We build automatic assembly machines, about 60 a year. Each needs a precision indexing conveyor that carries small fixtures past a row of stations, stops them there, and returns them empty. The machine frame is shallow, so the whole conveyor must fit in a narrow space. Our own fixtures bolt to its carriers and may overhang on both sides. We fit the motor, gear unit, controls, guards and an M12 home sensor ourselves, so we want a bare axis. Wear must be taken up with hand tools while the conveyor stays in its machine.

| Need | Target or limit |
|---|---|
| Station pitch, fixed by our tooling | 80 mm |
| Fully guided stations on top | at least 25 |
| Length × height × depth, without fixtures | 3,200 × 380 × 160 mm |
| Mass | at most 230 kg |
| Payload | 1 kg on every carrier |
| One index | 0.25 s |
| Peak torque at the drive | 150 N m |
| Working load on a standing carrier | 700 N down, with 80 N m of sideways tilt |
| Tilt of the carrier under that load | at most 2 mrad |
| Stopping error along the travel | within 0.1 mm of the set station |
| Clearance under a flat, overhanging fixture | at least 3 mm |
| Hall | dry, 15 to 35 °C |
| Cost to build | at most €20,000 |

Interfaces:
- **Gear unit:** flange FF165 to IEC 60072.
- **Stub shaft:** ISO 9409-1-80-6-M8.
- **Frame:** three places 650 mm apart, each with two M12 130 mm apart and a 10 mm dowel.
- **Fixture:** two M5 threads and two 4 mm dowels on 34 × 32 mm.

**Design reasoning**

**What the loads come to**

The drive sees the whole chain at once. I allow 0.39 kg a link, so 75 links with 1 kg each weigh 75 × 1.39 = 104 kg. A modified-sine index of 80 mm in 0.25 s peaks at 5.53 × 0.08 / 0.25² = 7.1 m/s². The pull is 104 × 7.1 = 740 N. At a wheel radius of 154.5 mm that is 114 N m, which leaves 36 N m of the 150 for friction and the wheel itself. The full 150 N m would pull 970 N.

The standing link is the harder case for the guidance: 700 N down and 80 N m of tilt together.

**A loop that stands on edge**

A rotary dial with 25 stations at 80 mm needs a diameter of 25 × 80 / π = 637 mm, far over the height. A flat carousel would lay its 339 mm across a depth of 160. So the loop stands on edge: stations on top, empty links below.

A steel-cord belt with carriers would be simpler. With a stiffness of, say, 1,000 kN per unit strain it stretches 1.4 mm over 2.4 m at 600 N, so a tenth of tension drift already costs 0.14 mm. I choose rigid links.

Fourteen pockets in the wheel would make the loop 390 mm high. Ten would take 50 mm from the beam between the runs and fold each link by 36 degrees. Twelve give 339 mm and 30 degrees. With 75 links each run is 31.5 pitches, so the two ends work half a pitch out of step and their polygon effects largely cancel. The return end can then be a fixed cam with a circular arc instead of a second wheel.

**Holding a link against tilt**

Four load rollers under the belly, in two rows 26 mm apart, would see up to 80 / 0.026 / 2 + 700 / 4 = 1,710 N each. Rollers on the flanks stand about 56 mm apart. The worst one takes 80 / 0.056 / 2 + 700 / 4, or about 890 N. Its 6 mm stud bends at 890 × 6.1 / 21.2 = 256 MPa, which a hardened stud bears.

So four 16 mm stud rollers run between a track and an outer guide with 0.03 mm of play. Two more hang below and straddle a 9.97 mm centre rail. One is eccentric, so each link can be set to a gauge.

Tracks, guides and centre rails are tool steel O1, milled, hardened and ground. They come in short sections, which are easier to harden straight. Gaps of 0.4 mm allow for growth in hardening and for the beam's greater shrinkage in the cold. Running faces are relieved by 0.1 mm at each joint.

**Keeping the pitch**

Each hinge is a hardened 12 mm pin in two needle cups. A fitted cup leaves 0.04 mm on the pin, and half of that lengthens every link under tension. The bores are therefore 79.98 mm apart, and the taut chain has a true pitch of 80. Acetal washers keep the aluminium faces apart.

Links are 6061-T6, milled from flat bar with both bores and the stud holes in one set-up. At 4,500 a year this is the piece that rules the cost, so there is only one kind. Each is measured, and long and short ones follow in turn.

**Wheel and drive**

Two sprockets on a drum take each link's side rollers in the corners of a pocket, so a taut chain has no backlash either way. They are laser cut from 450 HB wear plate and hard milled. That saves a hardening step and profile grinding, which serves the cost aim.

Six M8 screws draw each end together. At 15 kN each and a friction of 0.12 they hold 6 × 15 × 0.12 × 30 = 324 N m on one face, over twice the peak. A dowel at each end, both in one reamed hole, keeps the sprockets in phase.

The wheel turns in two 16016 bearings. Two runs at up to 1,500 N load each by 1,500 N, which is little for an 80 mm bore; the bore is set by the screw circle inside it. The rear bearing locates the wheel and the front one floats. A flange ring at the rear clamps the outer ring and carries the FF165 register.

**Tension from the rear**

Two wear-plate cams, joined by a bridge, slide on keys in the beam's tail. Two M10 jack screws push them out: at 15 °C, 2.4 N m on each gives 2.4 / (0.2 × 0.010) = 1,200 N, so 1,200 N in each run. For every kelvin above that the jacks get 0.04 N m less. The model's setting note still gives 1.2 N m and 600 N, and has to be brought into line. A warm hall and the scatter of the torque can bring the tension down to 500 N, as worked out under Temperature. At the full pull of 970 N the slack run then still keeps 500 − 485 = 15 N. A spring would be simpler to set, but would let the return end move at every index. Four clamp screws lock the cams. One cover at the rear opens to jacks and clamps.

**A beam that stays light and stiff**

Milled from solid, the beam would start as a block of about 169 kg and end near 49. A steel weldment with the same sections would add over 90 kg and break the mass limit. I choose sand-cast A356, with a 9 mm web and two cored ends, milled at its seats. Sixty a year can carry a pattern.

A bare web would tilt by an estimated 1 to 2 mrad, which uses up the allowance. Three posts and two ribs across the rear recess bring this to an estimated 0.2 to 0.45. The posts also carry the mounting pads.

The head and return plates are milled 6061-T6. Side strips are laser cut, 5 mm thick. The rims of both ends have a radius of 160 mm, under the link faces, so fixtures may overhang.

**Cables**

Nothing on the chain is wired. Two 50 mm holes in the web can pass the host's cables and air lines, unless a cross shaft takes their place. The drive plate has an M12 × 1 thread where the home sensor faces a tooth at each dwell.

**Order of assembly**

The beam hangs by its pads in a turn-over stand. The drive plate, centre rails, tracks, take-up and wheel go on first. Links are built up on the bench, laid on the upper run, pinned, and covered by their guides. The beam is turned over for the other run, and the chain is closed with the cams backed off. The front head plate, hub cap, return plates, curve guides and strips follow. The chain is tensioned to suit the hall's temperature. Hinges are greased through a flush nipple in each link.

**Check against the brief**

- **Pitch and interfaces:** met. The links have a pitch of 80 mm. The gear unit gets a 130 mm register and four M10 on 165 mm, the stub shaft a 50 mm pilot and six M8 on 80 mm. Three pads 650 mm apart each have two M12 130 mm apart and a 10 mm dowel hole. Each link has two M5 threads and two 4 mm dowel holes on 34 × 32 mm.
- **Stations:** met, 28 with all six rollers on their rails, at x = 200 to 2,360 mm from the hub.
- **Size:** met, about 2,856 × 339 × 142 mm with the take-up fully out, over screw heads and flange ring.
- **Mass:** met by estimate, 204 kg.
- **Payload, index and torque:** 114 N m before friction and wheel inertia; to be tested.
- **Working load:** met by calculation, about 890 N on the worst roller against roughly 2 kN for its stud.
- **Tilt:** to be tested. Roller play gives 0.03 / 56 = 0.5 mrad and the beam up to 0.45; the rollers' own give comes on top.
- **Stopping error:** missed by estimate at the farthest station, and to be tested. To my estimate of 0.08 mm the hall's temperature adds 0.06, as worked out under Temperature, which makes 0.14 mm against 0.1. Brackets set at 25 °C halve that shift, but 0.11 mm remains. So the links must also be matched more closely, to 0.07 mm or better. The taut chain also gains about 0.32 mm by the farthest station at 35 °C and 0.48 mm at 15 °C. Adjustable station brackets must take this up, but can't follow its change.
- **Fixture clearance:** met, 5.5 mm on the runs, 4.3 on the wheel and an estimated 4.1 at the worst transition.
- **Temperature:** to be tested. Tension falls by an estimated 20 N a kelvin as the hall warms, or 400 N from 15 to 35 °C, and the jacks' torque may miss the tension by a quarter. The index needs 370 N before friction, and the full 150 N m needs 485 N. Set to 600 N at 15 °C, a run would keep only 200 N at 35 °C; set to 1,000 N, it could keep as little as 750 − 400 = 350 N. So each run is set to 1,200 N at 15 °C, and to 20 N less for every kelvin above that. At worst 1,200 × 0.75 − 400 = 500 N then remain at 35 °C, and a run may reach 1,200 × 1.25 = 1,500 N at 15 °C. This raises the chain's gain by the farthest station to about 0.48 mm at 15 °C, of which 0.16 mm goes again by 35 °C. The chain outgrows the beam by about (23.6 − 21.5) × 10⁻⁶ × 20 × 2,360 = 0.10 mm, which leaves a shift of 0.06 mm, and the stopping error has to be tested at both temperatures with the brackets left alone. The true tension, its fall per kelvin and the drive's friction at up to 1,500 N have to be tested too.
- **Wear:** met, with about 5 mm of outward travel. The gap that rollers cross from track to cam then grows from about 6 to 11 mm; how smoothly they do so is to be tested. The frame must leave the rear cover free.
- **Cost:** not costed, so the limit of €20,000 isn't shown to be kept; made and bought parts and assembly have to be priced before release. One kind of link, bought rollers, a cast beam and hard-milled wear plate serve it.

Gaps between links open and close on the curves, so the host's guard must cover both ends.

design.py (build123d, millimetres) builds the pieces and their assembly, and ends with product, the parts list, where each made piece names the folder of its shop programs. Its other words: bodies: what moves as one, the first standing still; joins: how the copies of a body hold; joints: a tree, each at 0 in the pose drawn; after: joints that move first; holds_by: the pair that keeps a setting, or hand, or load; stops: copies that meet at the end of a range; loops: pins that close a linkage; order: each copy with the way it comes from, and how far; show: about six seconds of the product at work; stands: false if it is held, hung or bolted down; mounted: what a wall, door or bench holds; comes_out: pulls right out; along: threaded on before the wire is fixed; limp: a chain's hinge; part_of: the larger machine; carries: the load of its use; yearly: how many are made in a year; spec: the ratings, loads, sizes and flows of such a product; tools: tool points with their payload; tolerances: datums, sizes and fits that matter, by piece. Part 1 of 2:

FILE: design.py
"""Ring guide conveyor module: an over-under precision link conveyor, sold as a bare axis without motor or legs."""
from math import atan2, cos, degrees, dist, hypot, pi, radians, sin, sqrt, tan

from build123d import *


# Chain
PITCH = 80
POCKETS = 12
LINKS = 75  # odd, so that the polygon effects of wheel and return cam cancel
STEP = 360 / POCKETS
PITCH_R = PITCH / 2 / sin(radians(STEP / 2))
APOTHEM = PITCH / 2 / tan(radians(STEP / 2))
CENTRES = (LINKS - POCKETS) * PITCH / 2
CAM_X = CENTRES - 0.185  # where the take-up leaves the chain taut
PHASE = 3

# Link
LINK_W = 44
EAR_R = 11
EAR_GAP = 0.5
TONGUE_W = 23.8
THRUST_BORE, THRUST_D, THRUST_T = 12.2, 20, 1  # washers between tongue and fork, which also shut the needles in
THRUST_SEAT_D, THRUST_Y, THRUST_PLAY = 20.1, 11.4, 0.1  # they lie in recesses of the tongue
FORK_GAP = 2 * (THRUST_Y + THRUST_T) + THRUST_PLAY
PAD_L = 44
PAD_TOP = 15
BELLY = 18
BELLY_SLOPE = 35
WELL_D = 15
WELL_FLOOR = -9.5
FIXTURE_X, FIXTURE_Y = 17, 16
FIXTURE_THREAD, FIXTURE_DOWEL, FIXTURE_DEPTH = 5, 4, 10
PIN_BORE = 12
PIN_D = 11.99  # h6
PIN_NECK_D, PIN_NECK_W = 10, 5
SET_SCREW, SET_SCREW_Y = 4, 17  # locks the pin in the front ear
CUP_D, CUP_W = 16, 10  # drawn cup needle bearing HK1210
CUP_SEAT = 15.97  # low in R6, as light metal asks
NEEDLE_BORE = 12.03  # under the needles of a fitted cup, to ISO 3245
PIN_X = (PITCH - (NEEDLE_BORE - PIN_D)) / 2  # the fork is bored short by half the needles' play, so that the taut chain has the true pitch
NIPPLE_D, NIPPLE_SEAT = 3, 2.97  # feeds the grease room between the two cups
ROLLER_D, ROLLER_W = 16, 11  # stud roller CF6
ROLLER_COLLAR_D, ROLLER_COLLAR = 11, 0.6
STUD_D, STUD_L, STUD_PLAIN = 6, 16, 8
STUD_THREAD_DEPTH = 18
ROLLER_X, ROLLER_DROP = 23, 12  # side rollers, from the middle of the hinge line
GUIDE_ROLLER_Y = 13
ECCENTRIC = 0.25  # throw of the front guide roller, by which each link is set to a gauge rail
AXIS_Z = PITCH_R + PAD_TOP

# Faces across the module, from its middle plane
FACE_Y = 53
STRIP_Y = 48
SEAT_Y = 35
RIM_Y = 23
DISC_Y, DISC_T = 24, 9.6  # sprockets and cams, ground from 10 plate

# Heights, from the hub axis
HEAD_R = 160  # the rims of both ends, which lie under the link faces so that fixtures may overhang
TOP_Z = 164
WAIST_Z = 105
RAIL_SEAT_Z, RIDGE_Z = 122, 124  # the tracks lie against a ridge on each side of the groove
GROOVE_Z = 114
TRACK_Z = PITCH_R - ROLLER_DROP - ROLLER_D / 2
GUIDE_PLAY = 0.03
GUIDE_Z = TRACK_Z + ROLLER_D + GUIDE_PLAY
LIP_R = 153
SEAM = 0.1  # play beside each milled plate
STRIP_SEAM = 0.3
CORNER = 3.5  # where a plate meets a strip
EDGE = 0.5  # lead-in and edge chamfer
RIM_EDGE = 1.5

# Beam
BEAM_START, HEAD_END = 165, 280
RECESS_START, RECESS_END, RECESS_Z = 335, 2115, 100
RECESS_CORNER, RECESS_ROOT, DRAFT = 10, 6, 2
RETURN_START = 2320
FLANGE_END, BEAM_END, TAIL_Z, TAIL_CORNER = 2395, 2500, 70, 12
RELIEF_D = 12  # in the corners of the plate seats
WEB_T = 9
WEB_RIB_XS, WEB_RIB_W = (805, 1455), 10  # ribs and posts across the rear recess keep the flanges from tilting
POST_XS, POST_W = (480, 1130, 1780), 40
MOUNT_Y, MOUNT_W, MOUNT_H = 55, 36, 170  # a milled pad on each post, by which the module is bolted and dowelled to its host
MOUNT_SCREWS = [(x, z) for x in POST_XS for z in (65, -65)]
MOUNT_SCREW, MOUNT_THREAD_DEPTH, MOUNT_DOWEL_D, MOUNT_DOWEL_DEPTH = 12, 26, 10, 15
CORES = {  # the hollows of the two end blocks with their prints: from x, to x, half height, half thickness
    "drive": [(80, 320, 95, 10), (292, 322, 97, 36)],
    "return": [(2130, 2305, 97, 38), (2290, 2380, 95, 12), (2360, 2485, 38, 10), (2222, 2258, 165, 14), (2442, 2468, 115, 9)],
}
CORE_CORNER = 6
PILLAR_D = 24  # cast across the hollow round each return plate screw
PORT_D, PORT_XS = 50, (980, 1940)
PORT_SEAT_D, PORT_SEAT_DEPTH = 72, 4  # pilot for a cross shaft's flange bearing, at the rear
WEB_ROW_Z = 58
INSERT_D, INSERT_THREAD = 12, 8  # screwed-in steel bushes for brackets and cross shafts
INSERTS = [(x, 0) for x in (430, 535, 645, 770, 900, 1060, 1480, 1540, 1700, 1860, 2020)] + [(x, s * WEB_ROW_Z) for x in PORT_XS for s in (1, -1)]
WEB_THREADS = [(x, s * WEB_ROW_Z) for x in (740, 900, 1060, 1540, 1700, 1860) for s in (1, -1)]
WEB_DOWEL_D, WEB_DOWEL_Z = 5, 43
WEB_DOWELS = [(x, s * WEB_DOWEL_Z) for x in PORT_XS for s in (1, -1)] + [(900, WEB_DOWEL_Z), (960, -WEB_ROW_Z)]
STATION_THREAD, STATION_DEPTH = 6, 12

# Side strips
STRIP_STEP_X, STRIP_END = 270, 2400
STRIP_ROW_Z = 116
STRIP_ROW = range(180, STRIP_END, PITCH)
STRIP_SCREW_XS, STATION_XS = STRIP_ROW[::2], STRIP_ROW[1::2]
STRIP_SCREW, STRIP_SCREW_L, STRIP_THREAD_DEPTH = 4, 16, 13
STRIP_SINK_D = 9
STRIP_PILOT_XS, STRIP_PILOT_D = range(365, 640, 90), 4  # pilot holes for the dowels of station brackets
PRY_X, PRY_R = 127, 2.5  # notch by which a strip is lifted off

# Tracks, outer guides and centre rails
RAIL_L, RAIL_SECTIONS = 480, 5
RAIL_GAP = 0.4  # between sections: they grow in hardening, and the beam shrinks more than they do in the cold
RAIL_END = (RAIL_L - RAIL_GAP) / 2
RAIL_START = (CENTRES - RAIL_SECTIONS * RAIL_L) / 2
RAIL_MIDS = [RAIL_START + (i + 0.5) * RAIL_L for i in range(RAIL_SECTIONS)]
RAIL_HOLES = (-2 * PITCH, 0, 2 * PITCH)
RAIL_SCREW_XS = [mid + x for mid in RAIL_MIDS for x in RAIL_HOLES if mid + x > BEAM_START]
LEDGE_X, LEDGE_L, NOSE_SCREW_X = 60, 100, 90  # from each curve's centre: the rails' ends are screwed to ledges of the plates
HEAD_LEDGE_XS, RETURN_LEDGE_XS = [NOSE_SCREW_X, RAIL_MIDS[0] + RAIL_HOLES[0]], [CENTRES - NOSE_SCREW_X]
RAIL_SCREW_Y = 40.5
RAIL_SCREW, RAIL_SCREW_L, RAIL_THREAD_DEPTH = 6, 45, 13
RAIL_HEAD_Z = 156
TRACK_SCREW_X = 80  # under the guide, a screw of its own keeps each track against its ridge
TRACK_SCREWS = [(mid + s * TRACK_SCREW_X, s * RAIL_SCREW_Y) for s in (1, -1) for mid in RAIL_MIDS]
TRACK_SCREW, TRACK_SCREW_L, TRACK_HEAD_Z, TRACK_THREAD_DEPTH = 5, 16, 129, 11
NOSE_X, NOSE_T, NOSE_L = 64, 4, 14  # the track's end reaches over the sprocket
MOUTH_L = 40  # over this length an end guide opens to the curve's lip and falls to its rim
JOINT_LEAD_L, JOINT_LEAD = 2, 0.1  # relief of every running face where two sections meet
LEAD_L, LEAD = 5, 0.5  # roller lead-in
CENTRE_L, CENTRE_SECTIONS = 560, 4
CENTRE_MIDS = [CENTRES / 2 + (i - (CENTRE_SECTIONS - 1) / 2) * CENTRE_L for i in range(CENTRE_SECTIONS)]
CENTRE_SCREW_Y, CENTRE_STEP = 13, 70
CENTRE_HOLES = [((i + 0.5) * CENTRE_STEP - CENTRE_L / 2, -CENTRE_SCREW_Y) for i in range(CENTRE_L // CENTRE_STEP)]
CENTRE_SCREWS = [(mid + x, y) for mid in CENTRE_MIDS for x, y in CENTRE_HOLES]
OPEN_HOLES = [(x, y) for x, y in CENTRE_SCREWS if RECESS_START < x < RECESS_END]  # tapped right through, into the front recess
RIB_W, RIB_H = 2 * GUIDE_ROLLER_Y - ROLLER_D - GUIDE_PLAY, 20
GROOVE_W, FOOT_W, FOOT_T = 40, 39.97, 8
CENTRE_SCREW, CENTRE_SCREW_L, CENTRE_HEAD_H, CENTRE_THREAD_DEPTH = 5, 12, 3, 10.5

# Drive head
BEARING_BORE, BEARING_D, BEARING_W = 80, 125, 14  # deep groove ball bearing 16016
BEARING_SEAT = 125.01  # H7: each bearing slides in on its cap
BEARING_FLOAT = 0.5  # behind the front outer ring; the rear one is clamped by the flange ring, and locates the wheel
SPACER_BORE, SPACER_D = 80.2, 88  # between sprocket and inner ring
SEAL_BORE, SEAL_D = 94, 113
SHOULDER_D = 116
FLANGE_PCD, FLANGE_HOLES, FLANGE_THREAD, FLANGE_DEPTH = 165, 8, 8, 12
RING_D, RING_T, RING_HEAD_H, RING_SCREW_L = 186, 30, 21, 35  # flange ring on the rear plate
RING_DOWELS = [(s * FLANGE_PCD / 2, 0) for s in (1, -1)]
REGISTER_D, REGISTER_DEPTH, GEARBOX_SCREWS, GEARBOX_SCREW, GEARBOX_DEPTH = 130, 4, 4, 10, 20  # gear unit's flange FF165 to IEC 60072, register H7
SIGHT_X, SIGHT_D, SIGHT_THROAT_D = 150, 22, 18  # port through which the sprocket teeth are looked at and oiled
PLUG_D, PLUG_L, PLUG_WALL = 22.6, 15, 1.5  # a hollow plug keeps fingers out of it
SENSOR_R, SENSOR_THREAD, SENSOR_PITCH = 136, 12, 1  # for the host's M12 x 1 inductive sensor, which faces a tooth at each dwell
SENSOR_AT = (SENSOR_R * cos(radians(STEP)), SENSOR_R * sin(radians(STEP)))
HEAD_XS = (180, 260)
HEAD_SCREWS = [(x, s * WEB_ROW_Z) for x in HEAD_XS for s in (1, -1)]
PLATE_SCREW, HEAD_SCREW_L, PLATE_HEAD_Y, PLATE_THREAD_DEPTH = 8, 25, 44.5, 18
HEAD_DOWEL_D, HEAD_DOWEL_L, HEAD_DOWEL_DEPTH = 10, 24, 14
HEAD_DOWEL_SEAT = 9.98  # P7, reamed right through the beam so that both bearings lie in line
HEAD_DOWEL_SLIP, RING_DOWEL_SLIP = 10.02, 10.05  # reamed holes by which the head plates and the flange ring slip over their pairs of m6 dowels
BOSS_R, BOSS_CORNER = 92, 6.5  # pilot of the curve guide
CURVE_SCREW_R, CURVE_ANGLES = 99, (98, 135, 180, 225, 262)
CURVE_SCREWS = [(CURVE_SCREW_R * cos(radians(a)), CURVE_SCREW_R * sin(radians(a))) for a in CURVE_ANGLES]
CURVE_SCREW, CURVE_SCREW_L = 6, 16

# Drive wheel
JOURNAL_D = 80.01  # k6
COLLAR_D, COLLAR_T = 85, 3
HUB_PCD, HUB_SCREWS, HUB_SCREW, HUB_SCREW_L = 60, 6, 8, 30
HUB_SLOT_W, HUB_HEAD_Y = 15, 42
CENTRE_MARK_D = 9
PILOT_BORE, PILOT_D, PILOT_Y = 40, 39.97, 39
DRUM_D, DRUM_THREAD_DEPTH = 84, 15
HUB_DOWEL_D, HUB_DOWEL_L, HUB_DOWEL_DEPTH = 8, 30, 8
HUB_DOWEL_SEAT, HUB_DOWEL_GRIP = 7.98, 14  # P7, reamed right through the drum so that both sprockets are in phase
DRIVE_D, DRIVE_PILOT_D, DRIVE_PILOT_DEPTH, DRIVE_PCD, DRIVE_DEPTH = 100, 50, 6, 80, 12  # flange ISO 9409-1-80-6-M8, for the drive's stub shaft
DRIVE_Y, DRIVE_WELL_D, DRIVE_CLOCK = 73, 14, 15  # its face, the wells of the hub screws, and its first thread's angle
DRIVE_DOWEL_ANGLE = DRIVE_CLOCK + 180 / HUB_SCREWS
TIP_R, FLANK_ANGLE = 143, 25
WINDOW_D, WINDOW_PCD = 56, 166
ROLLER_R = hypot(APOTHEM - ROLLER_DROP, ROLLER_X)

# Take-up, along x from the cam's centre
TAKE_UP = 5
CAM_R = ROLLER_R - ROLLER_D / 2
CAM_BACK, CAM_BACK_Z, CAM_CORNER = -110, 70, 8
RAMP_R, RAMP_START = 780, -58  # an arc from the track's level to the cam's circle, which carries a link's side rollers as it folds
KEY_X, KEY_L, KEY_W, KEY_H, KEY_DEPTH = -65, 50, 16, 10, 6  # DIN 6885 C
KEY_SCREW, KEY_SCREW_L, KEY_SINK_D, KEY_SINK_DEPTH, KEY_THREAD_DEPTH = 5, 12, 10, 4.1, 8
KEY_PLAY = 0.04
SLIDE_PLAY = 0.1  # the bridge is so much wider than the beam's tail, so that the cams slide freely until the clamp screws draw them in
CAM_Y = DISC_Y + SLIDE_PLAY / 2
CLAMPS = [(x, z) for x in (-90, -40) for z in (50, -50)]
CLAMP_SCREW_L, WASHER_T = 80, 1.6  # from the rear, through both cams into the clamp plate
CLAMP_PLATE_L, CLAMP_PLATE_H, CLAMP_PLATE_T, CLAMP_PLATE_CORNER = 76, 126, 10, 10
BRIDGE_T, BRIDGE_H, BRIDGE_SCREW_Z, BRIDGE_SCREW_L, BRIDGE_THREAD_DEPTH = 25, 120, 45, 20, 13
JACK_Z, JACK_SCREW, JACK_L = 18, 10, 60
BUTTON_D, BUTTON_H, BUTTON_SHANK, BUTTON_SEAT = 16, 5, 8, 7.98  # hardened rest buttons DIN 6321 A under the jack screws
BUTTON_HOLE_DEPTH = 10
ACCESS_X, CAM_ACCESS_D, ACCESS_D = 45, 70, 80  # a spanner swings 45 degrees on jack nuts and heads
KEY_HOLE_D = 16  # over each clamp screw
COVER_X, COVER_L, COVER_H, COVER_CORNER, COVER_T, COVER_SCREW, COVER_SCREW_L = -5, 220, 140, 10, 2, 4, 8
COVER_SCREWS = [(s * (COVER_L / 2 - COVER_CORNER), t * (COVER_H / 2 - COVER_CORNER)) for s in (1, -1) for t in (1, -1)]
RETURN_FLOOR_Y, ROOM_Z, REBATE_CORNER = 46, 90, 9
RETURN_SCREWS = [(x, z) for x in (2340, 2380) for z in (70, -70)]
RETURN_SCREW_L, RETURN_THREAD_DEPTH = 90, 13

# Metric threads: pitch, tap drill, clearance hole, counterbore, cap head, hexagon key
THREAD_PITCH = {4: 0.7, 5: 0.8, 6: 1, 8: 1.25, 10: 1.5, 12: 1.75}
TAP_DRILL = {4: 3.3, 5: 4.2, 6: 5, 8: 6.8, 10: 8.5, 12: 10.2}
DRILL_POINT = 140
CLEARANCE = {4: 4.5, 5: 5.5, 6: 6.6, 8: 9}
COUNTERBORE = {5: 9.5, 6: 10.5, 8: 15}
CAP_HEAD = {5: 8.5, 6: 10, 8: 13}
HEX_KEY = {4: 2.5, 5: 4, 6: 5, 8: 6}
NUT = {6: (10, 5.2), 10: (16, 8.4)}
LOCK_NUT_H = 7  # M6, over its nylon insert

# Tolerance zones
CLOSE_POSITION = 0.02  # hinge bores, side rollers' seats and dowel holes
PILOT_POSITION = 0.025  # the drive wheel's pilots
ROW_POSITION = 0.45  # the side strips' screw holes

ON_BASE = (Align.CENTER, Align.CENTER, Align.MIN)
HANGING = (Align.CENTER, Align.CENTER, Align.MAX)


def side_plane(y, side=-1):
    """The face y from the middle on the front (-1) or rear (1), looking outward."""
    return Plane((0, side * y, 0), x_dir=(1, 0, 0), z_dir=(0, side, 0))


def drill_depth(size, depth):
    """A blind thread's core hole goes two pitches further."""
    return depth + 2 * THREAD_PITCH[size]


def tapped_hole(size, depth):
    """The room of a blind thread under z = 0, drawn at its major diameter down to the drill's point."""
    with BuildPart(mode=Mode.PRIVATE) as hole:
        Cylinder(size / 2, drill_depth(size, depth), align=HANGING)
        with Locations((0, 0, -drill_depth(size, depth))):
            Cone(0, size / 2, size / 2 / tan(radians(DRILL_POINT / 2)), align=HANGING)
    return hole.part


# ---------------------------------------------------------------- frame

def cast_hollow(side, start=RECESS_START, end=RECESS_END, half=RECESS_Z, floor=WEB_T / 2, reach=FACE_Y):
    """A drafted hollow in one side of the beam, measured on its face: the long recess, unless told otherwise."""
    grow = (reach - FACE_Y) * tan(radians(DRAFT))
    with BuildPart(mode=Mode.PRIVATE) as hollow:
        with BuildSketch(side_plane(reach, side)):
            with Locations(((start + end) / 2, 0)):
                RectangleRounded(end - start + 2 * grow, 2 * (half + grow), RECESS_CORNER + grow)
        extrude(amount=floor - reach, taper=DRAFT)
        fillet(hollow.faces().sort_by(Axis((0, 0, 0), (0, side, 0)))[0].edges(), RECESS_ROOT)
    return hollow.part


def web_rib(x, width):
    """A drafted rib or post across the rear recess, with its root fillets."""
    half = lambda y: width / 2 + (FACE_Y - y) * tan(radians(DRAFT))
    with BuildPart(mode=Mode.PRIVATE) as rib:
        with BuildSketch() as plan:
            with Locations((x, 0)):
                Rectangle(2 * POST_W, WEB_T)
                Polygon((half(0), 0), (half(2 * FACE_Y), 2 * FACE_Y), (-half(2 * FACE_Y), 2 * FACE_Y), (-half(0), 0), align=None)
            fillet(plan.vertices().sort_by_distance((x, WEB_T / 2))[:2], RECESS_ROOT)
        extrude(amount=WAIST_Z, both=True)  # the pattern maker's fillets toward the flanges are left off
    return rib.part


def recesses(reach=FACE_Y):
    """The long recess in front, and the bays that ribs and posts leave of the one at the rear."""
    ribs = [web_rib(x, width) for xs, width in ((POST_XS, POST_W), (WEB_RIB_XS, WEB_RIB_W)) for x in xs]
    front, rear = (cast_hollow(side, reach=reach) for side in (-1, 1))
    with BuildPart(mode=Mode.PRIVATE) as bays:
        add(rear)
        add(ribs, mode=Mode.SUBTRACT)
    return [front, *bays.solids()]


def sand_core(name):
    with BuildPart(mode=Mode.PRIVATE) as core:
        for start, end, half, thick in CORES[name]:
            with BuildSketch(Plane.XZ):
                with Locations(((start + end) / 2, 0)):
                    RectangleRounded(end - start, 2 * half, CORE_CORNER)
            extrude(amount=thick, both=True, taper=DRAFT)
        with Locations(side_plane(0, 1), side_plane(0, -1)), Locations(RETURN_SCREWS):
            Cone(PILLAR_D / 2, PILLAR_D / 2 + SEAT_Y * tan(radians(DRAFT)), SEAT_Y, align=ON_BASE, mode=Mode.SUBTRACT)
    return core.part


def make_beam():
    hollows = recesses() + [sand_core(name) for name in CORES]
    strip_thread = tapped_hole(STRIP_SCREW, STRIP_THREAD_DEPTH)
    station_thread = tapped_hole(STATION_THREAD, STATION_DEPTH)
    plate_thread = tapped_hole(PLATE_SCREW, PLATE_THREAD_DEPTH)
    rail_thread = tapped_hole(RAIL_SCREW, RAIL_THREAD_DEPTH)
    centre_thread = tapped_hole(CENTRE_SCREW, CENTRE_THREAD_DEPTH)
    track_thread = tapped_hole(TRACK_SCREW, TRACK_THREAD_DEPTH)
    mount_thread = tapped_hole(MOUNT_SCREW, MOUNT_THREAD_DEPTH)
    with BuildPart() as beam:
        with BuildSketch(Plane.YZ.offset(BEAM_START)):
            Rectangle(2 * STRIP_Y, 2 * RAIL_SEAT_Z)
            Rectangle(2 * RIM_Y, 2 * RIDGE_Z)
            with Locations((0, RIDGE_Z), (0, -RIDGE_Z)):
                Rectangle(GROOVE_W, 2 * (RIDGE_Z - GROOVE_Z), mode=Mode.SUBTRACT)
            with Locations((STRIP_Y, 0), (-STRIP_Y, 0)):
                Rectangle(2 * (STRIP_Y - SEAT_Y), 2 * WAIST_Z, mode=Mode.SUBTRACT)
        extrude(amount=FLANGE_END - BEAM_START)
        with BuildSketch(Plane.YZ.offset(HEAD_END)):
            Rectangle(2 * FACE_Y, 2 * WAIST_Z)
        extrude(amount=RETURN_START - HEAD_END)
        with BuildSketch(Plane.YZ.offset(FLANGE_END)):  # tail for the take-up
            Rectangle(2 * DISC_Y, 2 * TAIL_Z)
        extrude(amount=BEAM_END - FLANGE_END)
        fillet(beam.edges().filter_by(Axis.Y).sort_by_distance((FLANGE_END, 0, 0))[:2], TAIL_CORNER)
        add(hollows, mode=Mode.SUBTRACT)
        with Locations(side_plane(MOUNT_Y, 1)):
            with Locations([(x, 0) for x in POST_XS]):
                Box(MOUNT_W, MOUNT_H, MOUNT_Y - FACE_Y, align=HANGING)
                Hole(MOUNT_DOWEL_D / 2, MOUNT_DOWEL_DEPTH)
            with Locations(MOUNT_SCREWS):
                add(mount_thread, mode=Mode.SUBTRACT)
        with BuildSketch(Plane.XZ):
            for spots, d in (([(x, 0) for x in PORT_XS], PORT_D), (INSERTS, INSERT_D), (WEB_THREADS, STATION_THREAD), (WEB_DOWELS, WEB_DOWEL_D)):
                with Locations(spots):
                    Circle(d / 2)
        extrude(amount=WEB_T, both=True, mode=Mode.SUBTRACT)
        with Locations(side_plane(WEB_T / 2, 1)), Locations([(x, 0) for x in PORT_XS]):
            Hole(PORT_SEAT_D / 2, PORT_SEAT_DEPTH)
        for side in (1, -1):
            with Locations(side_plane(STRIP_Y, side)):
                with Locations([(x, s * STRIP_ROW_Z) for x in STRIP_SCREW_XS for s in (1, -1)]):
                    add(strip_thread, mode=Mode.SUBTRACT)
                with Locations([(x, -side * STRIP_ROW_Z) for x in STATION_XS]):  # along the top run, where the stations stand
                    add(station_thread, mode=Mode.SUBTRACT)
            with Locations(side_plane(STRIP_Y, side)), Locations([(x, s * WAIST_Z) for x in (HEAD_END - RELIEF_D / 2, RETURN_START + RELIEF_D / 2) for s in (1, -1)]):
                Hole(RELIEF_D / 2, STRIP_Y - SEAT_Y)
            with Locations(side_plane(SEAT_Y, side)), Locations(HEAD_SCREWS):
                add(plate_thread, mode=Mode.SUBTRACT)
            with BuildSketch(side_plane(DISC_Y, side)):
                with Locations((CENTRES + KEY_X, 0)):
                    SlotOverall(KEY_L, KEY_W)
            extrude(amount=-KEY_DEPTH, mode=Mode.SUBTRACT)
            with Locations(side_plane(DISC_Y, side)), Locations((CENTRES + KEY_X, 0)):
                Hole(KEY_SCREW / 2, KEY_DEPTH + KEY_THREAD_DEPTH)
        with Locations(side_plane(SEAT_Y)):
            with Locations(RETURN_SCREWS + [(CENTRES + x, z) for x, z in CLAMPS]):
                Hole(CLEARANCE[PLATE_SCREW] / 2)
            with Locations([(x, 0) for x in HEAD_XS]):
                Hole(HEAD_DOWEL_SEAT / 2)
        with Locations(Rot(0, 0, 0), Rot(180, 0, 0)):
            with Locations([(x, s * RAIL_SCREW_Y, RAIL_SEAT_Z) for x in RAIL_SCREW_XS for s in (1, -1)]):
                add(rail_thread, mode=Mode.SUBTRACT)
            with Locations((0, 0, RAIL_SEAT_Z)), Locations(TRACK_SCREWS):
                add(track_thread, mode=Mode.SUBTRACT)
        with Locations([Plane((x, y, s * GROOVE_Z), z_dir=(0, 0, s)) for x, y in CENTRE_SCREWS if (x, y) not in OPEN_HOLES for s in (1, -1)]):
            add(centre_thread, mode=Mode.SUBTRACT)
        with Locations(OPEN_HOLES):
            Hole(CENTRE_SCREW / 2, GROOVE_Z)
        with Locations(Plane.YZ.offset(BEAM_END)), Locations((0, JACK_Z), (0, -JACK_Z)):
            Hole(BUTTON_SEAT / 2, BUTTON_HOLE_DEPTH)
    return beam.part


def make_side_strip(hand):
    """Flat, inner face on z = 0; hand 1 is the front upper and rear lower strip, -1 the other two."""
    start, end, low = STRIP_SEAM, STRIP_END - STRIP_SEAM, WAIST_Z + STRIP_SEAM
    with BuildPart() as strip:
        with BuildSketch() as outline:
            Polygon((start, low), (end, low), (end, TOP_Z), (STRIP_STEP_X, TOP_Z), (STRIP_STEP_X, HEAD_R), (start, HEAD_R), align=None)
            fillet(outline.vertices().group_by(Axis.Y)[0], CORNER)
        extrude(amount=FACE_Y - STRIP_Y)
        with Locations((0, STRIP_ROW_Z, FACE_Y - STRIP_Y)):
            with Locations([(x, 0) for x in STRIP_SCREW_XS]):
                CounterSinkHole(CLEARANCE[STRIP_SCREW] / 2, STRIP_SINK_D / 2, counter_sink_angle=90)
            with Locations([(x, 0) for x in STATION_XS]):
                Hole(CLEARANCE[STATION_THREAD] / 2)
        if hand > 0:
            with Locations([(x, STRIP_ROW_Z) for x in STRIP_PILOT_XS]):
                Hole(STRIP_PILOT_D / 2)
            with Locations((PRY_X, low)):
                Hole(PRY_R)
        else:
            mirror(about=Plane.XZ, mode=Mode.REPLACE)
    return strip.part


def ledge_places(xs):
    """The mouths of the rail screws' threads in a plate's upper and lower ledge."""
    return [Plane((x, s * RAIL_SEAT_Z, RAIL_SCREW_Y), z_dir=(0, s, 0)) for x in xs for s in (1, -1)]


def make_head_plate(driven=False):
    """Like the other side pieces it lies flat, with z the distance from the module's middle plane. The rear plate is on the driven side."""
    rail_thread = tapped_hole(RAIL_SCREW, RAIL_THREAD_DEPTH)
    flange_thread = tapped_hole(FLANGE_THREAD, FLANGE_DEPTH)
    half = WAIST_Z - SEAM
    with BuildPart() as plate:
        with BuildSketch(Plane.XY.offset(SEAT_Y)) as outline:
            Circle(HEAD_R)
            split(bisect_by=Plane.YZ, keep=Keep.BOTTOM)
            Rectangle(HEAD_END - SEAM, 2 * half, align=(Align.MIN, Align.CENTER))
            fillet(outline.vertices().sort_by_distance((0, 0))[:2], CORNER)
        extrude(amount=FACE_Y - SEAT_Y)
        chamfer(plate.edges().filter_by(GeomType.CIRCLE).group_by(Axis.Z)[-1].group_by(SortBy.RADIUS)[-1], RIM_EDGE)
        with BuildSketch(Plane.XY.offset(SEAT_Y)) as step:  # seat of the curve guide
            Rectangle(2 * HEAD_R, 4 * HEAD_R, align=(Align.MAX, Align.CENTER))
            Circle(BOSS_R - SEAM, mode=Mode.SUBTRACT)
            fillet(step.vertices().group_by(Axis.X)[-1].sort_by_distance((0, 0))[:2], BOSS_CORNER)
        extrude(amount=STRIP_Y - SEAT_Y, mode=Mode.SUBTRACT)
        with BuildSketch(Plane.XY.offset(SEAT_Y)) as ledges:  # behind the strips
            Rectangle(HEAD_END - SEAM, 2 * half, align=(Align.MIN, Align.CENTER))
            with Locations((LEDGE_X, 0)):
                Rectangle(LEDGE_L, 2 * RAIL_SEAT_Z, align=(Align.MIN, Align.CENTER))
            fillet(ledges.vertices().sort_by_distance((LEDGE_X + LEDGE_L / 2, 0))[:4], CORNER)
        extrude(amount=STRIP_Y - SEAT_Y)
        with Locations(ledge_places(HEAD_LEDGE_XS)):
            add(rail_thread, mode=Mode.SUBTRACT)
        with Locations((0, 0, FACE_Y)):
            Hole(SHOULDER_D / 2)
            CounterSinkHole(BEARING_SEAT / 2, BEARING_SEAT / 2 + EDGE, BEARING_W if driven else BEARING_W + BEARING_FLOAT, 90)  # seat of the 16016
            if driven:
                with PolarLocations(FLANGE_PCD / 2, FLANGE_HOLES, 180 / FLANGE_HOLES):
                    Hole(FLANGE_THREAD / 2)
                with Locations(RING_DOWELS):
                    Hole(HEAD_DOWEL_SEAT / 2, HEAD_DOWEL_DEPTH)
                with Locations(SENSOR_AT):
                    Hole(SENSOR_THREAD / 2)
            else:
                with PolarLocations(FLANGE_PCD / 2, FLANGE_HOLES, 180 / FLANGE_HOLES):
                    add(flange_thread, mode=Mode.SUBTRACT)
                with Locations((SIGHT_X, 0)):
                    CounterBoreHole(SIGHT_THROAT_D / 2, SIGHT_D / 2, PLUG_L)
            with Locations([(x, 0) for x in HEAD_XS]):
                Hole(HEAD_DOWEL_SLIP / 2)
            with Locations(HEAD_SCREWS):
                CounterBoreHole(CLEARANCE[PLATE_SCREW] / 2, COUNTERBORE[PLATE_SCREW] / 2, FACE_Y - PLATE_HEAD_Y)
            with Locations(CURVE_SCREWS):
                Hole(CLEARANCE[CURVE_SCREW] / 2)
    return plate.part


def make_flange_ring():
    """Clamps the rear bearing's outer ring, and centres the host's gear unit."""
    thread = tapped_hole(GEARBOX_SCREW, GEARBOX_DEPTH)
    with BuildPart() as ring:
        Cylinder(RING_D / 2, RING_T, align=ON_BASE)
        with Locations((0, 0, RING_T)):
            Hole(SHOULDER_D / 2)
            Hole(REGISTER_D / 2, REGISTER_DEPTH)
            Cone(REGISTER_D / 2, REGISTER_D / 2 + EDGE, EDGE, align=HANGING, mode=Mode.SUBTRACT)
            with PolarLocations(FLANGE_PCD / 2, FLANGE_HOLES, 180 / FLANGE_HOLES):
                CounterBoreHole(CLEARANCE[FLANGE_THREAD] / 2, COUNTERBORE[FLANGE_THREAD] / 2, RING_T - RING_HEAD_H)
            with PolarLocations(FLANGE_PCD / 2, GEARBOX_SCREWS, 180 / GEARBOX_SCREWS):
                add(thread, mode=Mode.SUBTRACT)
            with Locations(RING_DOWELS):
                Hole(RING_DOWEL_SLIP / 2)
    return ring.part


def make_curve_guide():
    """The half ring behind a head plate, whose lip covers the rollers on the wheel."""
    with BuildPart() as guide:
        with BuildSketch(Plane.YZ):
            Polygon((BOSS_R, STRIP_Y), (BOSS_R, SEAT_Y), (LIP_R, SEAT_Y), (LIP_R, RIM_Y), (HEAD_R, RIM_Y), (HEAD_R, STRIP_Y), align=None)
        revolve(axis=Axis.Z, revolution_arc=180)
        fillet(guide.edges().filter_by(Axis.Z).sort_by_distance((0, 0, STRIP_Y))[:2], BOSS_CORNER)
        with Locations((0, 0, STRIP_Y)), Locations(CURVE_SCREWS):
            Hole(CURVE_SCREW / 2)
    return guide.part


def make_return_plate(rear):
    """The front plate has blind threads, the rear one the screw heads, the access opening and the key holes."""
    rail_thread = tapped_hole(RAIL_SCREW, RAIL_THREAD_DEPTH)
    thread = tapped_hole(PLATE_SCREW, RETURN_THREAD_DEPTH)
    with BuildSketch() as room:
        with Locations((CENTRES, 0)):
            Circle(LIP_R)
        split(bisect_by=Plane.YZ.offset(CENTRES))
        with Locations((CENTRES, 0)):
            Rectangle(LEDGE_X, 4 * TOP_Z, align=(Align.MAX, Align.CENTER))
            Rectangle(CENTRES - STRIP_END, 2 * ROOM_Z, align=(Align.MAX, Align.CENTER))
        fillet(room.vertices().group_by(Axis.X)[0], REBATE_CORNER)
    with BuildPart() as plate:
        with BuildSketch(Plane.XY.offset(RIM_Y)) as outline:
            with BuildLine():
                edge = [(CENTRES, HEAD_R), (STRIP_END, TOP_Z), (STRIP_END, WAIST_Z - SEAM), (RETURN_START + SEAM, WAIST_Z - SEAM)]
                Polyline(*edge, *((x, -z) for x, z in reversed(edge)))
                ThreePointArc((CENTRES, -HEAD_R), (CENTRES + HEAD_R, 0), (CENTRES, HEAD_R))
            make_face()
            fillet(outline.vertices().sort_by_distance((STRIP_END, 0))[:2], CORNER)
        extrude(amount=FACE_Y - RIM_Y)
        extrude(room.sketch, amount=RETURN_FLOOR_Y, mode=Mode.SUBTRACT)
        with Locations((RETURN_START, 0)):
            Box(2 * (CENTRES - RETURN_START), 2 * TOP_Z, SEAT_Y, align=ON_BASE, mode=Mode.SUBTRACT)
        with BuildSketch() as rebates:  # over the rails
            with Locations([(CENTRES, s * (RAIL_SEAT_Z + TOP_Z / 2)) for s in (1, -1)]):
                Rectangle(CENTRES, TOP_Z, align=(Align.MAX, Align.CENTER))
            fillet(rebates.vertices(), REBATE_CORNER)
        extrude(amount=STRIP_Y, mode=Mode.SUBTRACT)
        with Locations(ledge_places(RETURN_LEDGE_XS)):
            add(rail_thread, mode=Mode.SUBTRACT)
        if rear:
            with Locations((0, 0, FACE_Y)), Locations(RETURN_SCREWS):
                CounterBoreHole(CLEARANCE[PLATE_SCREW] / 2, COUNTERBORE[PLATE_SCREW] / 2, FACE_Y - PLATE_HEAD_Y)
            with Locations((CENTRES, 0, FACE_Y)):
                with Locations((ACCESS_X, 0)):
                    Hole(ACCESS_D / 2)
                with Locations(CLAMPS):
                    Hole(KEY_HOLE_D / 2)
                with Locations((COVER_X, 0)), Locations(COVER_SCREWS):
                    Hole(COVER_SCREW / 2)
        else:
            with Locations(Location((0, 0, SEAT_Y), (180, 0, 0))), Locations(RETURN_SCREWS):
                add(thread, mode=Mode.SUBTRACT)
    return plate.part


def make_access_cover():
    with BuildPart() as cover:
        with BuildSketch():
            RectangleRounded(COVER_L, COVER_H, COVER_CORNER)
        extrude(amount=COVER_T)
        with Locations(COVER_SCREWS):
            Hole(CLEARANCE[COVER_SCREW] / 2)
    return cover.part


def rail_holes(nose):
    """Where the rail screws pass through a section; an end section has one more, toward its nose."""
    return [*RAIL_HOLES, nose * (RAIL_MIDS[0] - NOSE_SCREW_X)] if nose else RAIL_HOLES


def make_track(nose=0):
    """The rear upper track; nose -1 or 1 gives an end section with its nose that way."""
    start = NOSE_X - RAIL_MIDS[0]
    joint = [(RAIL_END, RAIL_SEAT_Z), (RAIL_END, TRACK_Z - JOINT_LEAD), (RAIL_END - JOINT_LEAD_L, TRACK_Z)]
    tip = [(start + LEAD_L, TRACK_Z), (start, TRACK_Z - LEAD), (start, TRACK_Z - NOSE_T), (start + NOSE_L, RAIL_SEAT_Z)] if nose else [(-x, z) for x, z in reversed(joint)]
    with BuildPart() as track:
        with BuildSketch(Plane.XZ.offset(-STRIP_Y)):
            Polygon(*joint, *tip, align=None)
        extrude(amount=STRIP_Y - RIM_Y)
        with Locations([(x, RAIL_SCREW_Y, TRACK_Z) for x in rail_holes(-abs(nose))]):
            Hole(CLEARANCE[RAIL_SCREW] / 2)
        if nose > 0:
            mirror(about=Plane.YZ, mode=Mode.REPLACE)
        with Locations((TRACK_SCREW_X, RAIL_SCREW_Y, TRACK_Z)):
            CounterBoreHole(CLEARANCE[TRACK_SCREW] / 2, COUNTERBORE[TRACK_SCREW] / 2, TRACK_Z - TRACK_HEAD_Z)
    return track.part


def make_guide(nose=0):
    """The rear upper outer guide; nose -1 or 1 gives an end section that runs on to the curve that way."""
    start = RAIL_GAP - RAIL_MIDS[0] if nose else -RAIL_END
    foot = [(start, TRACK_Z), (RAIL_END, TRACK_Z)]
    top = [(start + MOUTH_L, TOP_Z), (start, HEAD_R)] if nose else [(start, TOP_Z)]
    joint = [(RAIL_END, GUIDE_Z + JOINT_LEAD), (RAIL_END - JOINT_LEAD_L, GUIDE_Z)]
    mouth = [(start + MOUTH_L, GUIDE_Z), (start, LIP_R)] if nose else [(-x, z) for x, z in reversed(joint)]
    with BuildPart() as guide:
        with BuildSketch(Plane.XZ.offset(-STRIP_Y)):
            Polygon(*foot, (RAIL_END, TOP_Z), *top, align=None)
        extrude(amount=STRIP_Y - RIM_Y)
        with BuildSketch(Plane.XZ.offset(-SEAT_Y)):
            Polygon(*foot, *joint, *mouth, align=None)
        extrude(amount=SEAT_Y - RIM_Y, mode=Mode.SUBTRACT)
        with Locations([(x, RAIL_SCREW_Y, TOP_Z) for x in rail_holes(-abs(nose))]):
            CounterBoreHole(CLEARANCE[RAIL_SCREW] / 2, COUNTERBORE[RAIL_SCREW] / 2, TOP_Z - RAIL_HEAD_Z)
        if nose > 0:
            mirror(about=Plane.YZ, mode=Mode.REPLACE)
    return guide.part


def rib_leads(nose):
    """Length and depth of the lead-in at the start and at the end of a centre rail's rib."""
    return [(LEAD_L, LEAD) if end == nose else (JOINT_LEAD_L, JOINT_LEAD) for end in (-1, 1)]


def make_centre_rail(nose=0):
    """Its foot is a close fit in the groove; nose -1 or 1 gives an end section with its lead-in that way."""
    (first_l, first), (last_l, last) = rib_leads(nose)
    with BuildPart() as rail:
        Box(CENTRE_L - RAIL_GAP, FOOT_W, FOOT_T, align=ON_BASE)
        with BuildSketch():
            x, y = (CENTRE_L - RAIL_GAP) / 2, RIB_W / 2
            flank = [(x, y - last), (x - last_l, y), (first_l - x, y), (-x, y - first)]
            Polygon(*flank, *((a, -b) for a, b in reversed(flank)), align=None)
        extrude(amount=RIB_H)
        with Locations((0, 0, FOOT_T)), Locations(CENTRE_HOLES):
            CounterBoreHole(CLEARANCE[CENTRE_SCREW] / 2, COUNTERBORE[CENTRE_SCREW] / 2, FOOT_T - CENTRE_HEAD_H)
    return rail.part


# ---------------------------------------------------------------- drive wheel and take-up

def make_hub_drum():
    thread = tapped_hole(HUB_SCREW, DRUM_THREAD_DEPTH)
    with BuildPart() as drum:
        Cylinder(PILOT_D / 2, 2 * PILOT_Y)
        chamfer(drum.edges().filter_by(GeomType.CIRCLE), EDGE)
        Cylinder(DRUM_D / 2, 2 * DISC_Y)
        with Locations(Rot(0, 0, 0), Rot(180, 0, 0)), Locations((0, 0, DISC_Y)):
            with PolarLocations(HUB_PCD / 2, HUB_SCREWS, 90):
                add(thread, mode=Mode.SUBTRACT)
            with Locations((HUB_PCD / 2, 0)):
                Hole(HUB_DOWEL_SEAT / 2)
    return drum.part


def make_hub_cap(driven=False):
    """The rear cap is the driven one: beyond its collar it has a flange for the drive's stub shaft."""
    top = FACE_Y + COLLAR_T
    base = DISC_Y + DISC_T
    thread = tapped_hole(HUB_SCREW, DRIVE_DEPTH)
    flange = [(DRIVE_D / 2, top), (DRIVE_D / 2, DRIVE_Y), (0, DRIVE_Y)]
    centre_mark = [(CENTRE_MARK_D / 2, top), (0, top - CENTRE_MARK_D / 2)]
    with BuildPart() as cap:
        with BuildSketch(Plane.XZ) as section:
            Polygon((0, PILOT_Y + 1), (PILOT_BORE / 2, PILOT_Y + 1), (PILOT_BORE / 2, base), (JOURNAL_D / 2, base), (JOURNAL_D / 2, FACE_Y), (COLLAR_D / 2, FACE_Y),
                    (COLLAR_D / 2, top), *(flange if driven else centre_mark), align=None)
            chamfer(section.vertices().group_by(Axis.Y)[0], EDGE)
            chamfer(section.vertices().group_by(Axis.Y)[-1].sort_by(Axis.X)[-1], EDGE if driven else RIM_EDGE)
        revolve(axis=Axis.Z)
        with Locations((0, 0, base)):
            with PolarLocations(HUB_PCD / 2, HUB_SCREWS, 90):
                Hole(CLEARANCE[HUB_SCREW] / 2)
            with Locations((HUB_PCD / 2, 0)):
                Hole(HUB_DOWEL_D / 2, HUB_DOWEL_DEPTH)
        if driven:
            with Locations((0, 0, DRIVE_Y)):
                Hole(DRIVE_PILOT_D / 2, DRIVE_PILOT_DEPTH)
                Cone(DRIVE_PILOT_D / 2, DRIVE_PILOT_D / 2 + EDGE, EDGE, align=HANGING, mode=Mode.SUBTRACT)
                with PolarLocations(HUB_PCD / 2, HUB_SCREWS, 90):
                    Hole(DRIVE_WELL_D / 2, DRIVE_Y - HUB_HEAD_Y)
                with PolarLocations(DRIVE_PCD / 2, HUB_SCREWS, DRIVE_CLOCK):
                    add(thread, mode=Mode.SUBTRACT)
                with PolarLocations(DRIVE_PCD / 2, 1, DRIVE_DOWEL_ANGLE):
                    Hole(HUB_DOWEL_D / 2, HUB_DOWEL_DEPTH)
        else:
            with BuildSketch(Plane.XY.offset(HUB_HEAD_Y)):
                with PolarLocations(HUB_PCD / 2 + HUB_SLOT_W, HUB_SCREWS, 90):
                    SlotCenterToCenter(2 * HUB_SLOT_W, HUB_SLOT_W)
            extrude(amount=top - HUB_HEAD_Y, mode=Mode.SUBTRACT)
    return cap.part


def make_hub_spacer():
    with BuildPart() as spacer:
        Cylinder(SPACER_D / 2, FACE_Y - BEARING_W - DISC_Y - DISC_T, align=ON_BASE)
        Hole(SPACER_BORE / 2)
    return spacer.part


def pocket_corners():
    """Half a sprocket pocket that opens toward +y: end of the floor, end of the roller seat, end of the flank."""
    lean, r = radians(FLANK_ANGLE), ROLLER_D / 2
    floor = (ROLLER_X, APOTHEM - ROLLER_DROP - r)
    seat = (ROLLER_X + r * cos(lean), APOTHEM - ROLLER_DROP - r * sin(lean))
    along = seat[0] * sin(lean) + seat[1] * cos(lean)
    flank = sqrt(along ** 2 + TIP_R ** 2 - hypot(*seat) ** 2) - along
    return floor, seat, (seat[0] + flank * sin(lean), seat[1] + flank * cos(lean))


def make_sprocket():
    floor, seat, tip = pocket_corners()
    with BuildSketch() as pocket:
        with BuildLine():
            Line((0, floor[1]), floor)
            RadiusArc(floor, seat, -ROLLER_D / 2)
            Polyline(seat, Vector(tip) * 2 - Vector(seat), (0, PITCH_R))
            mirror(about=Plane.YZ)
        make_face()
    with BuildPart() as sprocket:
        with BuildSketch():
            Circle(TIP_R)
            with PolarLocations(0, POCKETS, STEP / 2):
                add(pocket.sketch, mode=Mode.SUBTRACT)
        extrude(amount=DISC_T)
        with Locations(Rot(180, 0, 0)):
            CounterSinkHole(PILOT_BORE / 2, PILOT_BORE / 2 + EDGE, counter_sink_angle=90)
        with PolarLocations(WINDOW_PCD / 2, HUB_SCREWS):
            Hole(WINDOW_D / 2)
        with PolarLocations(HUB_PCD / 2, HUB_SCREWS, 90):
            Hole(CLEARANCE[HUB_SCREW] / 2)
        with Locations((HUB_PCD / 2, 0)):
            Hole(HUB_DOWEL_D / 2)
    return sprocket.part


def ramp_ends():
    """Where the cam's ramp takes over from the track, and where it runs into the circle; it is tangent to both."""
    z = TRACK_Z - RAMP_R
    x = -sqrt((RAMP_R - CAM_R) ** 2 - z ** 2)
    share = CAM_R / (CAM_R - RAMP_R)
    return (RAMP_START, z + sqrt(RAMP_R ** 2 - (RAMP_START - x) ** 2)), (x * share, z * share)


def make_return_cam():
    horn, blend = ramp_ends()
    with BuildPart() as cam:
        with BuildSketch() as outline:
            with BuildLine():
                Polyline((CAM_BACK, 0), (CAM_BACK, CAM_BACK_Z), (RAMP_START, RAIL_SEAT_Z), horn)
                RadiusArc(horn, blend, RAMP_R)
                RadiusArc(blend, (CAM_R, 0), CAM_R)
                mirror(about=Plane.XZ)
            make_face()
            fillet([outline.vertices().sort_by(Axis.Y)[i] for i in (0, -1)], RIM_EDGE)
            fillet([outline.vertices().sort_by_distance((RAMP_START, s * RAIL_SEAT_Z))[0] for s in (1, -1)], CAM_CORNER)
            with Locations((KEY_X, 0)):
                SlotOverall(KEY_L + 2 * TAKE_UP, KEY_W + KEY_PLAY, mode=Mode.SUBTRACT)
            with Locations(CLAMPS):
                SlotCenterToCenter(2 * TAKE_UP, CLEARANCE[PLATE_SCREW], mode=Mode.SUBTRACT)
        extrude(amount=DISC_T)
        with Locations((ACCESS_X, 0)):
            Hole(CAM_ACCESS_D / 2)
        with Locations([(BRIDGE_T / 2, s * BRIDGE_SCREW_Z) for s in (1, -1)]):
            Hole(CLEARANCE[PLATE_SCREW] / 2)
    return cam.part


def make_clamp_plate():
    with BuildPart() as plate:
        with BuildSketch(), Locations((KEY_X, 0)):
            RectangleRounded(CLAMP_PLATE_L, CLAMP_PLATE_H, CLAMP_PLATE_CORNER)
        extrude(amount=CLAMP_PLATE_T)
        with Locations(CLAMPS):
            Hole(PLATE_SCREW / 2)
    return plate.part


def make_cam_bridge():
    thread = tapped_hole(PLATE_SCREW, BRIDGE_THREAD_DEPTH)
    with BuildPart() as bridge:
        Box(BRIDGE_T, 2 * CAM_Y, BRIDGE_H)
        with Locations(side_plane(CAM_Y, 1), side_plane(CAM_Y, -1)), Locations((0, BRIDGE_SCREW_Z), (0, -BRIDGE_SCREW_Z)):
            add(thread, mode=Mode.SUBTRACT)
        with Locations(Plane.YZ), Locations((0, JACK_Z), (0, -JACK_Z)):
            Hole(JACK_SCREW / 2)
    return bridge.part


# ---------------------------------------------------------------- chain

def belly_corners():
    """Where the link's underside leaves the ear, and where it meets the belly."""
    slope = radians(BELLY_SLOPE)
    ear = (PITCH / 2 + EAR_R * sin(slope), -EAR_R * cos(slope))
    return ear, (ear[0] - (BELLY + ear[1]) / tan(slope), -BELLY)

def make_link():
    """The hinge line is the x axis: the fork at -x, the tongue at +x, the fixture face up."""
    ear, belly = belly_corners()
    root = PITCH / 2 - EAR_R - EAR_GAP
    fixture_thread = tapped_hole(FIXTURE_THREAD, FIXTURE_DEPTH)
    with BuildPart() as link:
        with BuildSketch(Plane.XZ):
            with BuildLine():
                Polyline((0, PAD_TOP), (PAD_L / 2, PAD_TOP), (PAD_L / 2, EAR_R), (PITCH / 2, EAR_R))
                ThreePointArc((PITCH / 2, EAR_R), (PITCH / 2 + EAR_R, 0), ear)
                Polyline(ear, belly, (0, -BELLY))
                mirror(about=Plane.YZ)
            make_face()
            with Locations((-PIN_X, 0)):
                Circle(PIN_BORE / 2, mode=Mode.SUBTRACT)
            with Locations((PITCH / 2, 0)):
                Circle(CUP_SEAT / 2, mode=Mode.SUBTRACT)  # reamed seat of two HK1210
        extrude(amount=LINK_W / 2, both=True)
        chamfer(link.faces().sort_by(Axis.Z)[-1].edges(), EDGE)
        with BuildSketch():
            with Locations((-root, 0)):
                Rectangle(PITCH, FORK_GAP, align=(Align.MAX, Align.CENTER))
            with Locations([(root, s * (TONGUE_W + LINK_W) / 2) for s in (1, -1)]):
                Rectangle(PITCH, LINK_W, align=(Align.MIN, Align.CENTER))
        extrude(amount=BELLY, both=True, mode=Mode.SUBTRACT)
        with Locations((PITCH / 2, 0, 0)), Locations(side_plane(THRUST_Y, 1), side_plane(THRUST_Y, -1)):
            Cylinder(THRUST_SEAT_D / 2, THRUST_T, align=ON_BASE, mode=Mode.SUBTRACT)
        with Locations([(s * ROLLER_X, 0, -ROLLER_DROP) for s in (1, -1)]), Locations(side_plane(LINK_W / 2, 1), side_plane(LINK_W / 2, -1)):
            Hole(TAP_DRILL[STUD_D] / 2, LINK_W / 2)
            Hole(STUD_D / 2, STUD_THREAD_DEPTH)
        with Locations((0, 0, PAD_TOP)):
            with Locations((0, GUIDE_ROLLER_Y), (0, -GUIDE_ROLLER_Y)):
                CounterBoreHole(STUD_D / 2, WELL_D / 2, PAD_TOP - WELL_FLOOR)
            with Locations((FIXTURE_X, -FIXTURE_Y), (-FIXTURE_X, FIXTURE_Y)):
                add(fixture_thread, mode=Mode.SUBTRACT)
            with Locations((FIXTURE_X, FIXTURE_Y), (-FIXTURE_X, -FIXTURE_Y)):
                Hole(FIXTURE_DOWEL / 2, FIXTURE_DEPTH)
        with Locations((PITCH / 2, 0, EAR_R)):
            Hole(NIPPLE_SEAT / 2, EAR_R)
        with Locations((-PIN_X, -SET_SCREW_Y, EAR_R)):
            Hole(SET_SCREW / 2, EAR_R)
    return link.part


def make_hinge_pin():
    with BuildPart() as pin:
        with BuildSketch(Plane.XZ) as section:
            Rectangle(PIN_D / 2, LINK_W, align=(Align.MIN, Align.CENTER))
            chamfer(section.vertices().group_by(Axis.X)[-1], EDGE)
            with Locations((PIN_D / 2, SET_SCREW_Y)):
                Rectangle(PIN_D - PIN_NECK_D, PIN_NECK_W, mode=Mode.SUBTRACT)
        revolve(axis=Axis.Z)
    return pin.part


# ---------------------------------------------------------------- bought parts

def make_ring(bore, d, width):
    with BuildPart() as ring:
        Cylinder(d / 2, width, align=ON_BASE)
        Hole(bore / 2)
    return ring.part


def make_stud_roller(throw=0):
    """The collar bears on z = 0 and the stud points to -z."""
    with BuildPart() as roller:
        Cylinder(STUD_D / 2, STUD_L, align=HANGING)
        with Locations((throw, 0, 0)):
            Cylinder(ROLLER_COLLAR_D / 2, ROLLER_W + 2 * ROLLER_COLLAR, align=ON_BASE)
        with Locations((throw, 0, ROLLER_COLLAR)):
            Cylinder(ROLLER_D / 2, ROLLER_W, align=ON_BASE)
        with BuildSketch(Plane.XY.offset(ROLLER_W + 2 * ROLLER_COLLAR)):
            RegularPolygon(STUD_D / 4, 6, major_radius=False)
        extrude(amount=-STUD_D / 2, mode=Mode.SUBTRACT)
    return roller.part


def make_cap_screw(size, length):
    with BuildPart() as screw:
        Cylinder(CAP_HEAD[size] / 2, size, align=ON_BASE)
        chamfer(screw.edges().sort_by(Axis.Z)[-1], size / 12)
        Cylinder(size / 2, length, align=HANGING)
        with BuildSketch(Plane.XY.offset(size)):
            RegularPolygon(HEX_KEY[size] / 2, 6, major_radius=False)
        extrude(amount=-0.55 * size, mode=Mode.SUBTRACT)
    return screw.part


def make_countersunk_screw(size, length):
    head_r = 1.12 * size
    with BuildPart() as screw:
        Cylinder(size / 2, length, align=HANGING)
        Cone(size / 2, head_r, head_r - size / 2, align=HANGING)
        with BuildSketch():
            RegularPolygon(HEX_KEY[size] / 2, 6, major_radius=False)
        extrude(amount=-0.44 * size, mode=Mode.SUBTRACT)
    return screw.part


def make_button_screw(size, length):
    with BuildPart() as screw:
        Cylinder(0.95 * size, 0.55 * size, align=ON_BASE)
        fillet(screw.edges().sort_by(Axis.Z)[-1], 0.5 * size)
        Cylinder(size / 2, length, align=HANGING)
        with BuildSketch(Plane.XY.offset(0.55 * size)):
            RegularPolygon(HEX_KEY[size] / 2, 6, major_radius=False)
        extrude(amount=-size / 3, mode=Mode.SUBTRACT)
    return screw.part


def make_set_screw(size, length):
    with BuildPart() as screw:
        Cylinder(size / 2, length, align=HANGING)
        with BuildSketch():
            RegularPolygon(size / 4, 6, major_radius=False)
        extrude(amount=-size / 2, mode=Mode.SUBTRACT)
    return screw.part


def make_hex_bolt(size, length):
    with BuildPart() as bolt:
        with BuildSketch():
            RegularPolygon(NUT[size][0] / 2, 6, major_radius=False)
        extrude(amount=0.64 * size)
        Cylinder(size / 2, length, align=HANGING)
    return bolt.part


def make_nut(size, locking=False):
    flats, height = NUT[size]
    with BuildPart() as nut:
        with BuildSketch():
            RegularPolygon(flats / 2, 6, major_radius=False)
        extrude(amount=height)
        if locking:
            Cylinder(0.47 * flats, LOCK_NUT_H, align=ON_BASE)
        Hole(size / 2)
    return nut.part


def make_dowel(d, length):
    with BuildPart() as dowel:
        Cylinder(d / 2, length, align=ON_BASE)
        chamfer(dowel.edges().filter_by(GeomType.CIRCLE), d / 10)
    return dowel.part


def make_key():
    with BuildPart() as key:
        with BuildSketch():
            SlotOverall(KEY_L, KEY_W)
        extrude(amount=KEY_H)
        with Locations((0, 0, KEY_H)):
            CounterBoreHole(CLEARANCE[KEY_SCREW] / 2, KEY_SINK_D / 2, KEY_SINK_DEPTH)
    return key.part


def make_rest_button():
    with BuildPart() as button:
        Cylinder(BUTTON_SHANK / 2, BUTTON_SHANK, align=HANGING)
        chamfer(button.edges().sort_by(Axis.Z)[0], EDGE)
        Cylinder(BUTTON_D / 2, BUTTON_H, align=ON_BASE)
    return button.part


def make_plug():
    with BuildPart() as plug:
        Cylinder(PLUG_D / 2, PLUG_L, align=HANGING)  # over its ribs
        chamfer(plug.edges().sort_by(Axis.Z)[0], EDGE)
        Hole(PLUG_D / 2 - PLUG_WALL, PLUG_L - PLUG_WALL)
    return plug.part


def make_grease_nipple():
    with BuildPart() as nipple:
        Cylinder(NIPPLE_D / 2, EAR_R - CUP_D / 2, align=HANGING)
        Hole(NIPPLE_D / 4, EDGE)  # over its ball
    return nipple.part


# ---------------------------------------------------------------- the chain's way round

def on_loop(s, run):
    """x and z of the hinge line, s along it from above the hub: top run, return curve, bottom run, wheel."""
    half = run + pi * PITCH_R
    below, s = divmod(s % (2 * half), half)
    bend = max(s - run, 0) / PITCH_R
    x, z = min(s, run) + PITCH_R * sin(bend), PITCH_R * cos(bend)
    return (run - x, -z) if below else (x, z)


def chain(turn):
    """Each link's fork end and tilt, with the wheel so many degrees past a dwell; the first link has just seated in the wheel."""
    run = CAM_X
    for _ in range(4):  # the chain's own give takes up the last hundredth of the polygon effect
        s = PITCH_R * radians(turn - 180)
        pins = [on_loop(s, run)]
        for _ in range(LINKS):
            for _ in range(6):
                s += PITCH - dist(on_loop(s, run), pins[-1])
            pins.append(on_loop(s, run))
        run += (PITCH - dist(pins[0], pins[-2])) / 2
    return [(a, degrees(atan2(a[1] - b[1], b[0] - a[0]))) for a, b in zip(pins, pins[1:])]


FORKS, TILTS = zip(*chain(PHASE))

if __name__ == "__main__":
    axis = Location((0, 0, AXIS_Z), (0, 0, 90))  # the beam runs along +y, and its front looks toward +x
    sides = front, rear = [axis * Rot(90, 0, 0), axis * Rot(-90, 0, 0)]
    wheel_sides = [axis * Rot(0, PHASE, 0) * Rot(a, 0, 0) for a in (90, -90)]
    runs = [axis, axis * Rot(180, 0, 0)]
    lanes = [run * end for run in runs for end in (Location(), Location((CENTRES, 0, 0), (0, 0, 180)))]
    grooves = [axis * end * Pos(0, 0, GROOVE_Z) for end in (Location(), Location((CENTRES, 0, 0), (0, 180, 0)))]
    links = [axis * Location((x, 0, z), (0, tilt, 0)) * Pos(PITCH / 2, 0, 0) for (x, z), tilt in zip(FORKS, TILTS)]
    flanks = [Rot(90, 0, 0), Rot(-90, 0, 0)]
    bearing_seat = Pos(0, 0, FACE_Y - BEARING_W)

    beam, curve_guide, spacer = make_beam(), make_curve_guide(), make_hub_spacer()
    strip_a, strip_b = make_side_strip(1), make_side_strip(-1)
    track, track_a, track_b = make_track(), make_track(-1), make_track(1)
    guide, guide_a, guide_b = make_guide(), make_guide(-1), make_guide(1)
    centre_rail, centre_end, centre_end_b = make_centre_rail(), make_centre_rail(-1), make_centre_rail(1)
    sprocket, return_cam = make_sprocket(), make_return_cam()
    link, hinge_pin, roller, eccentric = make_link(), make_hinge_pin(), make_stud_roller(), make_stud_roller(ECCENTRIC)
    thrust_washer, nipple = make_ring(THRUST_BORE, THRUST_D, THRUST_T), make_grease_nipple()
    cup, set_screw, nut = make_ring(NEEDLE_BORE, CUP_D, CUP_W), make_set_screw(SET_SCREW, EAR_R - PIN_NECK_D / 2), make_nut(STUD_D, True)
    outer_ring, inner_ring = make_ring(SEAL_D, BEARING_D, BEARING_W), make_ring(BEARING_BORE, SEAL_BORE, BEARING_W)
    seal = make_ring(SEAL_BORE + SEAM, SEAL_D, BEARING_W - 2 * EDGE)
    insert, washer = make_ring(INSERT_THREAD, INSERT_D, WEB_T), make_ring(8.4, 16, WASHER_T)
    head_dowel, hub_dowel, key = make_dowel(HEAD_DOWEL_D, HEAD_DOWEL_L), make_dowel(HUB_DOWEL_D, HUB_DOWEL_L), make_key()
    rail_screw, track_screw, centre_screw = make_cap_screw(RAIL_SCREW, RAIL_SCREW_L), make_cap_screw(TRACK_SCREW, TRACK_SCREW_L), make_cap_screw(CENTRE_SCREW, CENTRE_SCREW_L)
    head_screw, curve_screw, hub_screw = make_cap_screw(PLATE_SCREW, HEAD_SCREW_L), make_cap_screw(CURVE_SCREW, CURVE_SCREW_L), make_cap_screw(HUB_SCREW, HUB_SCREW_L)
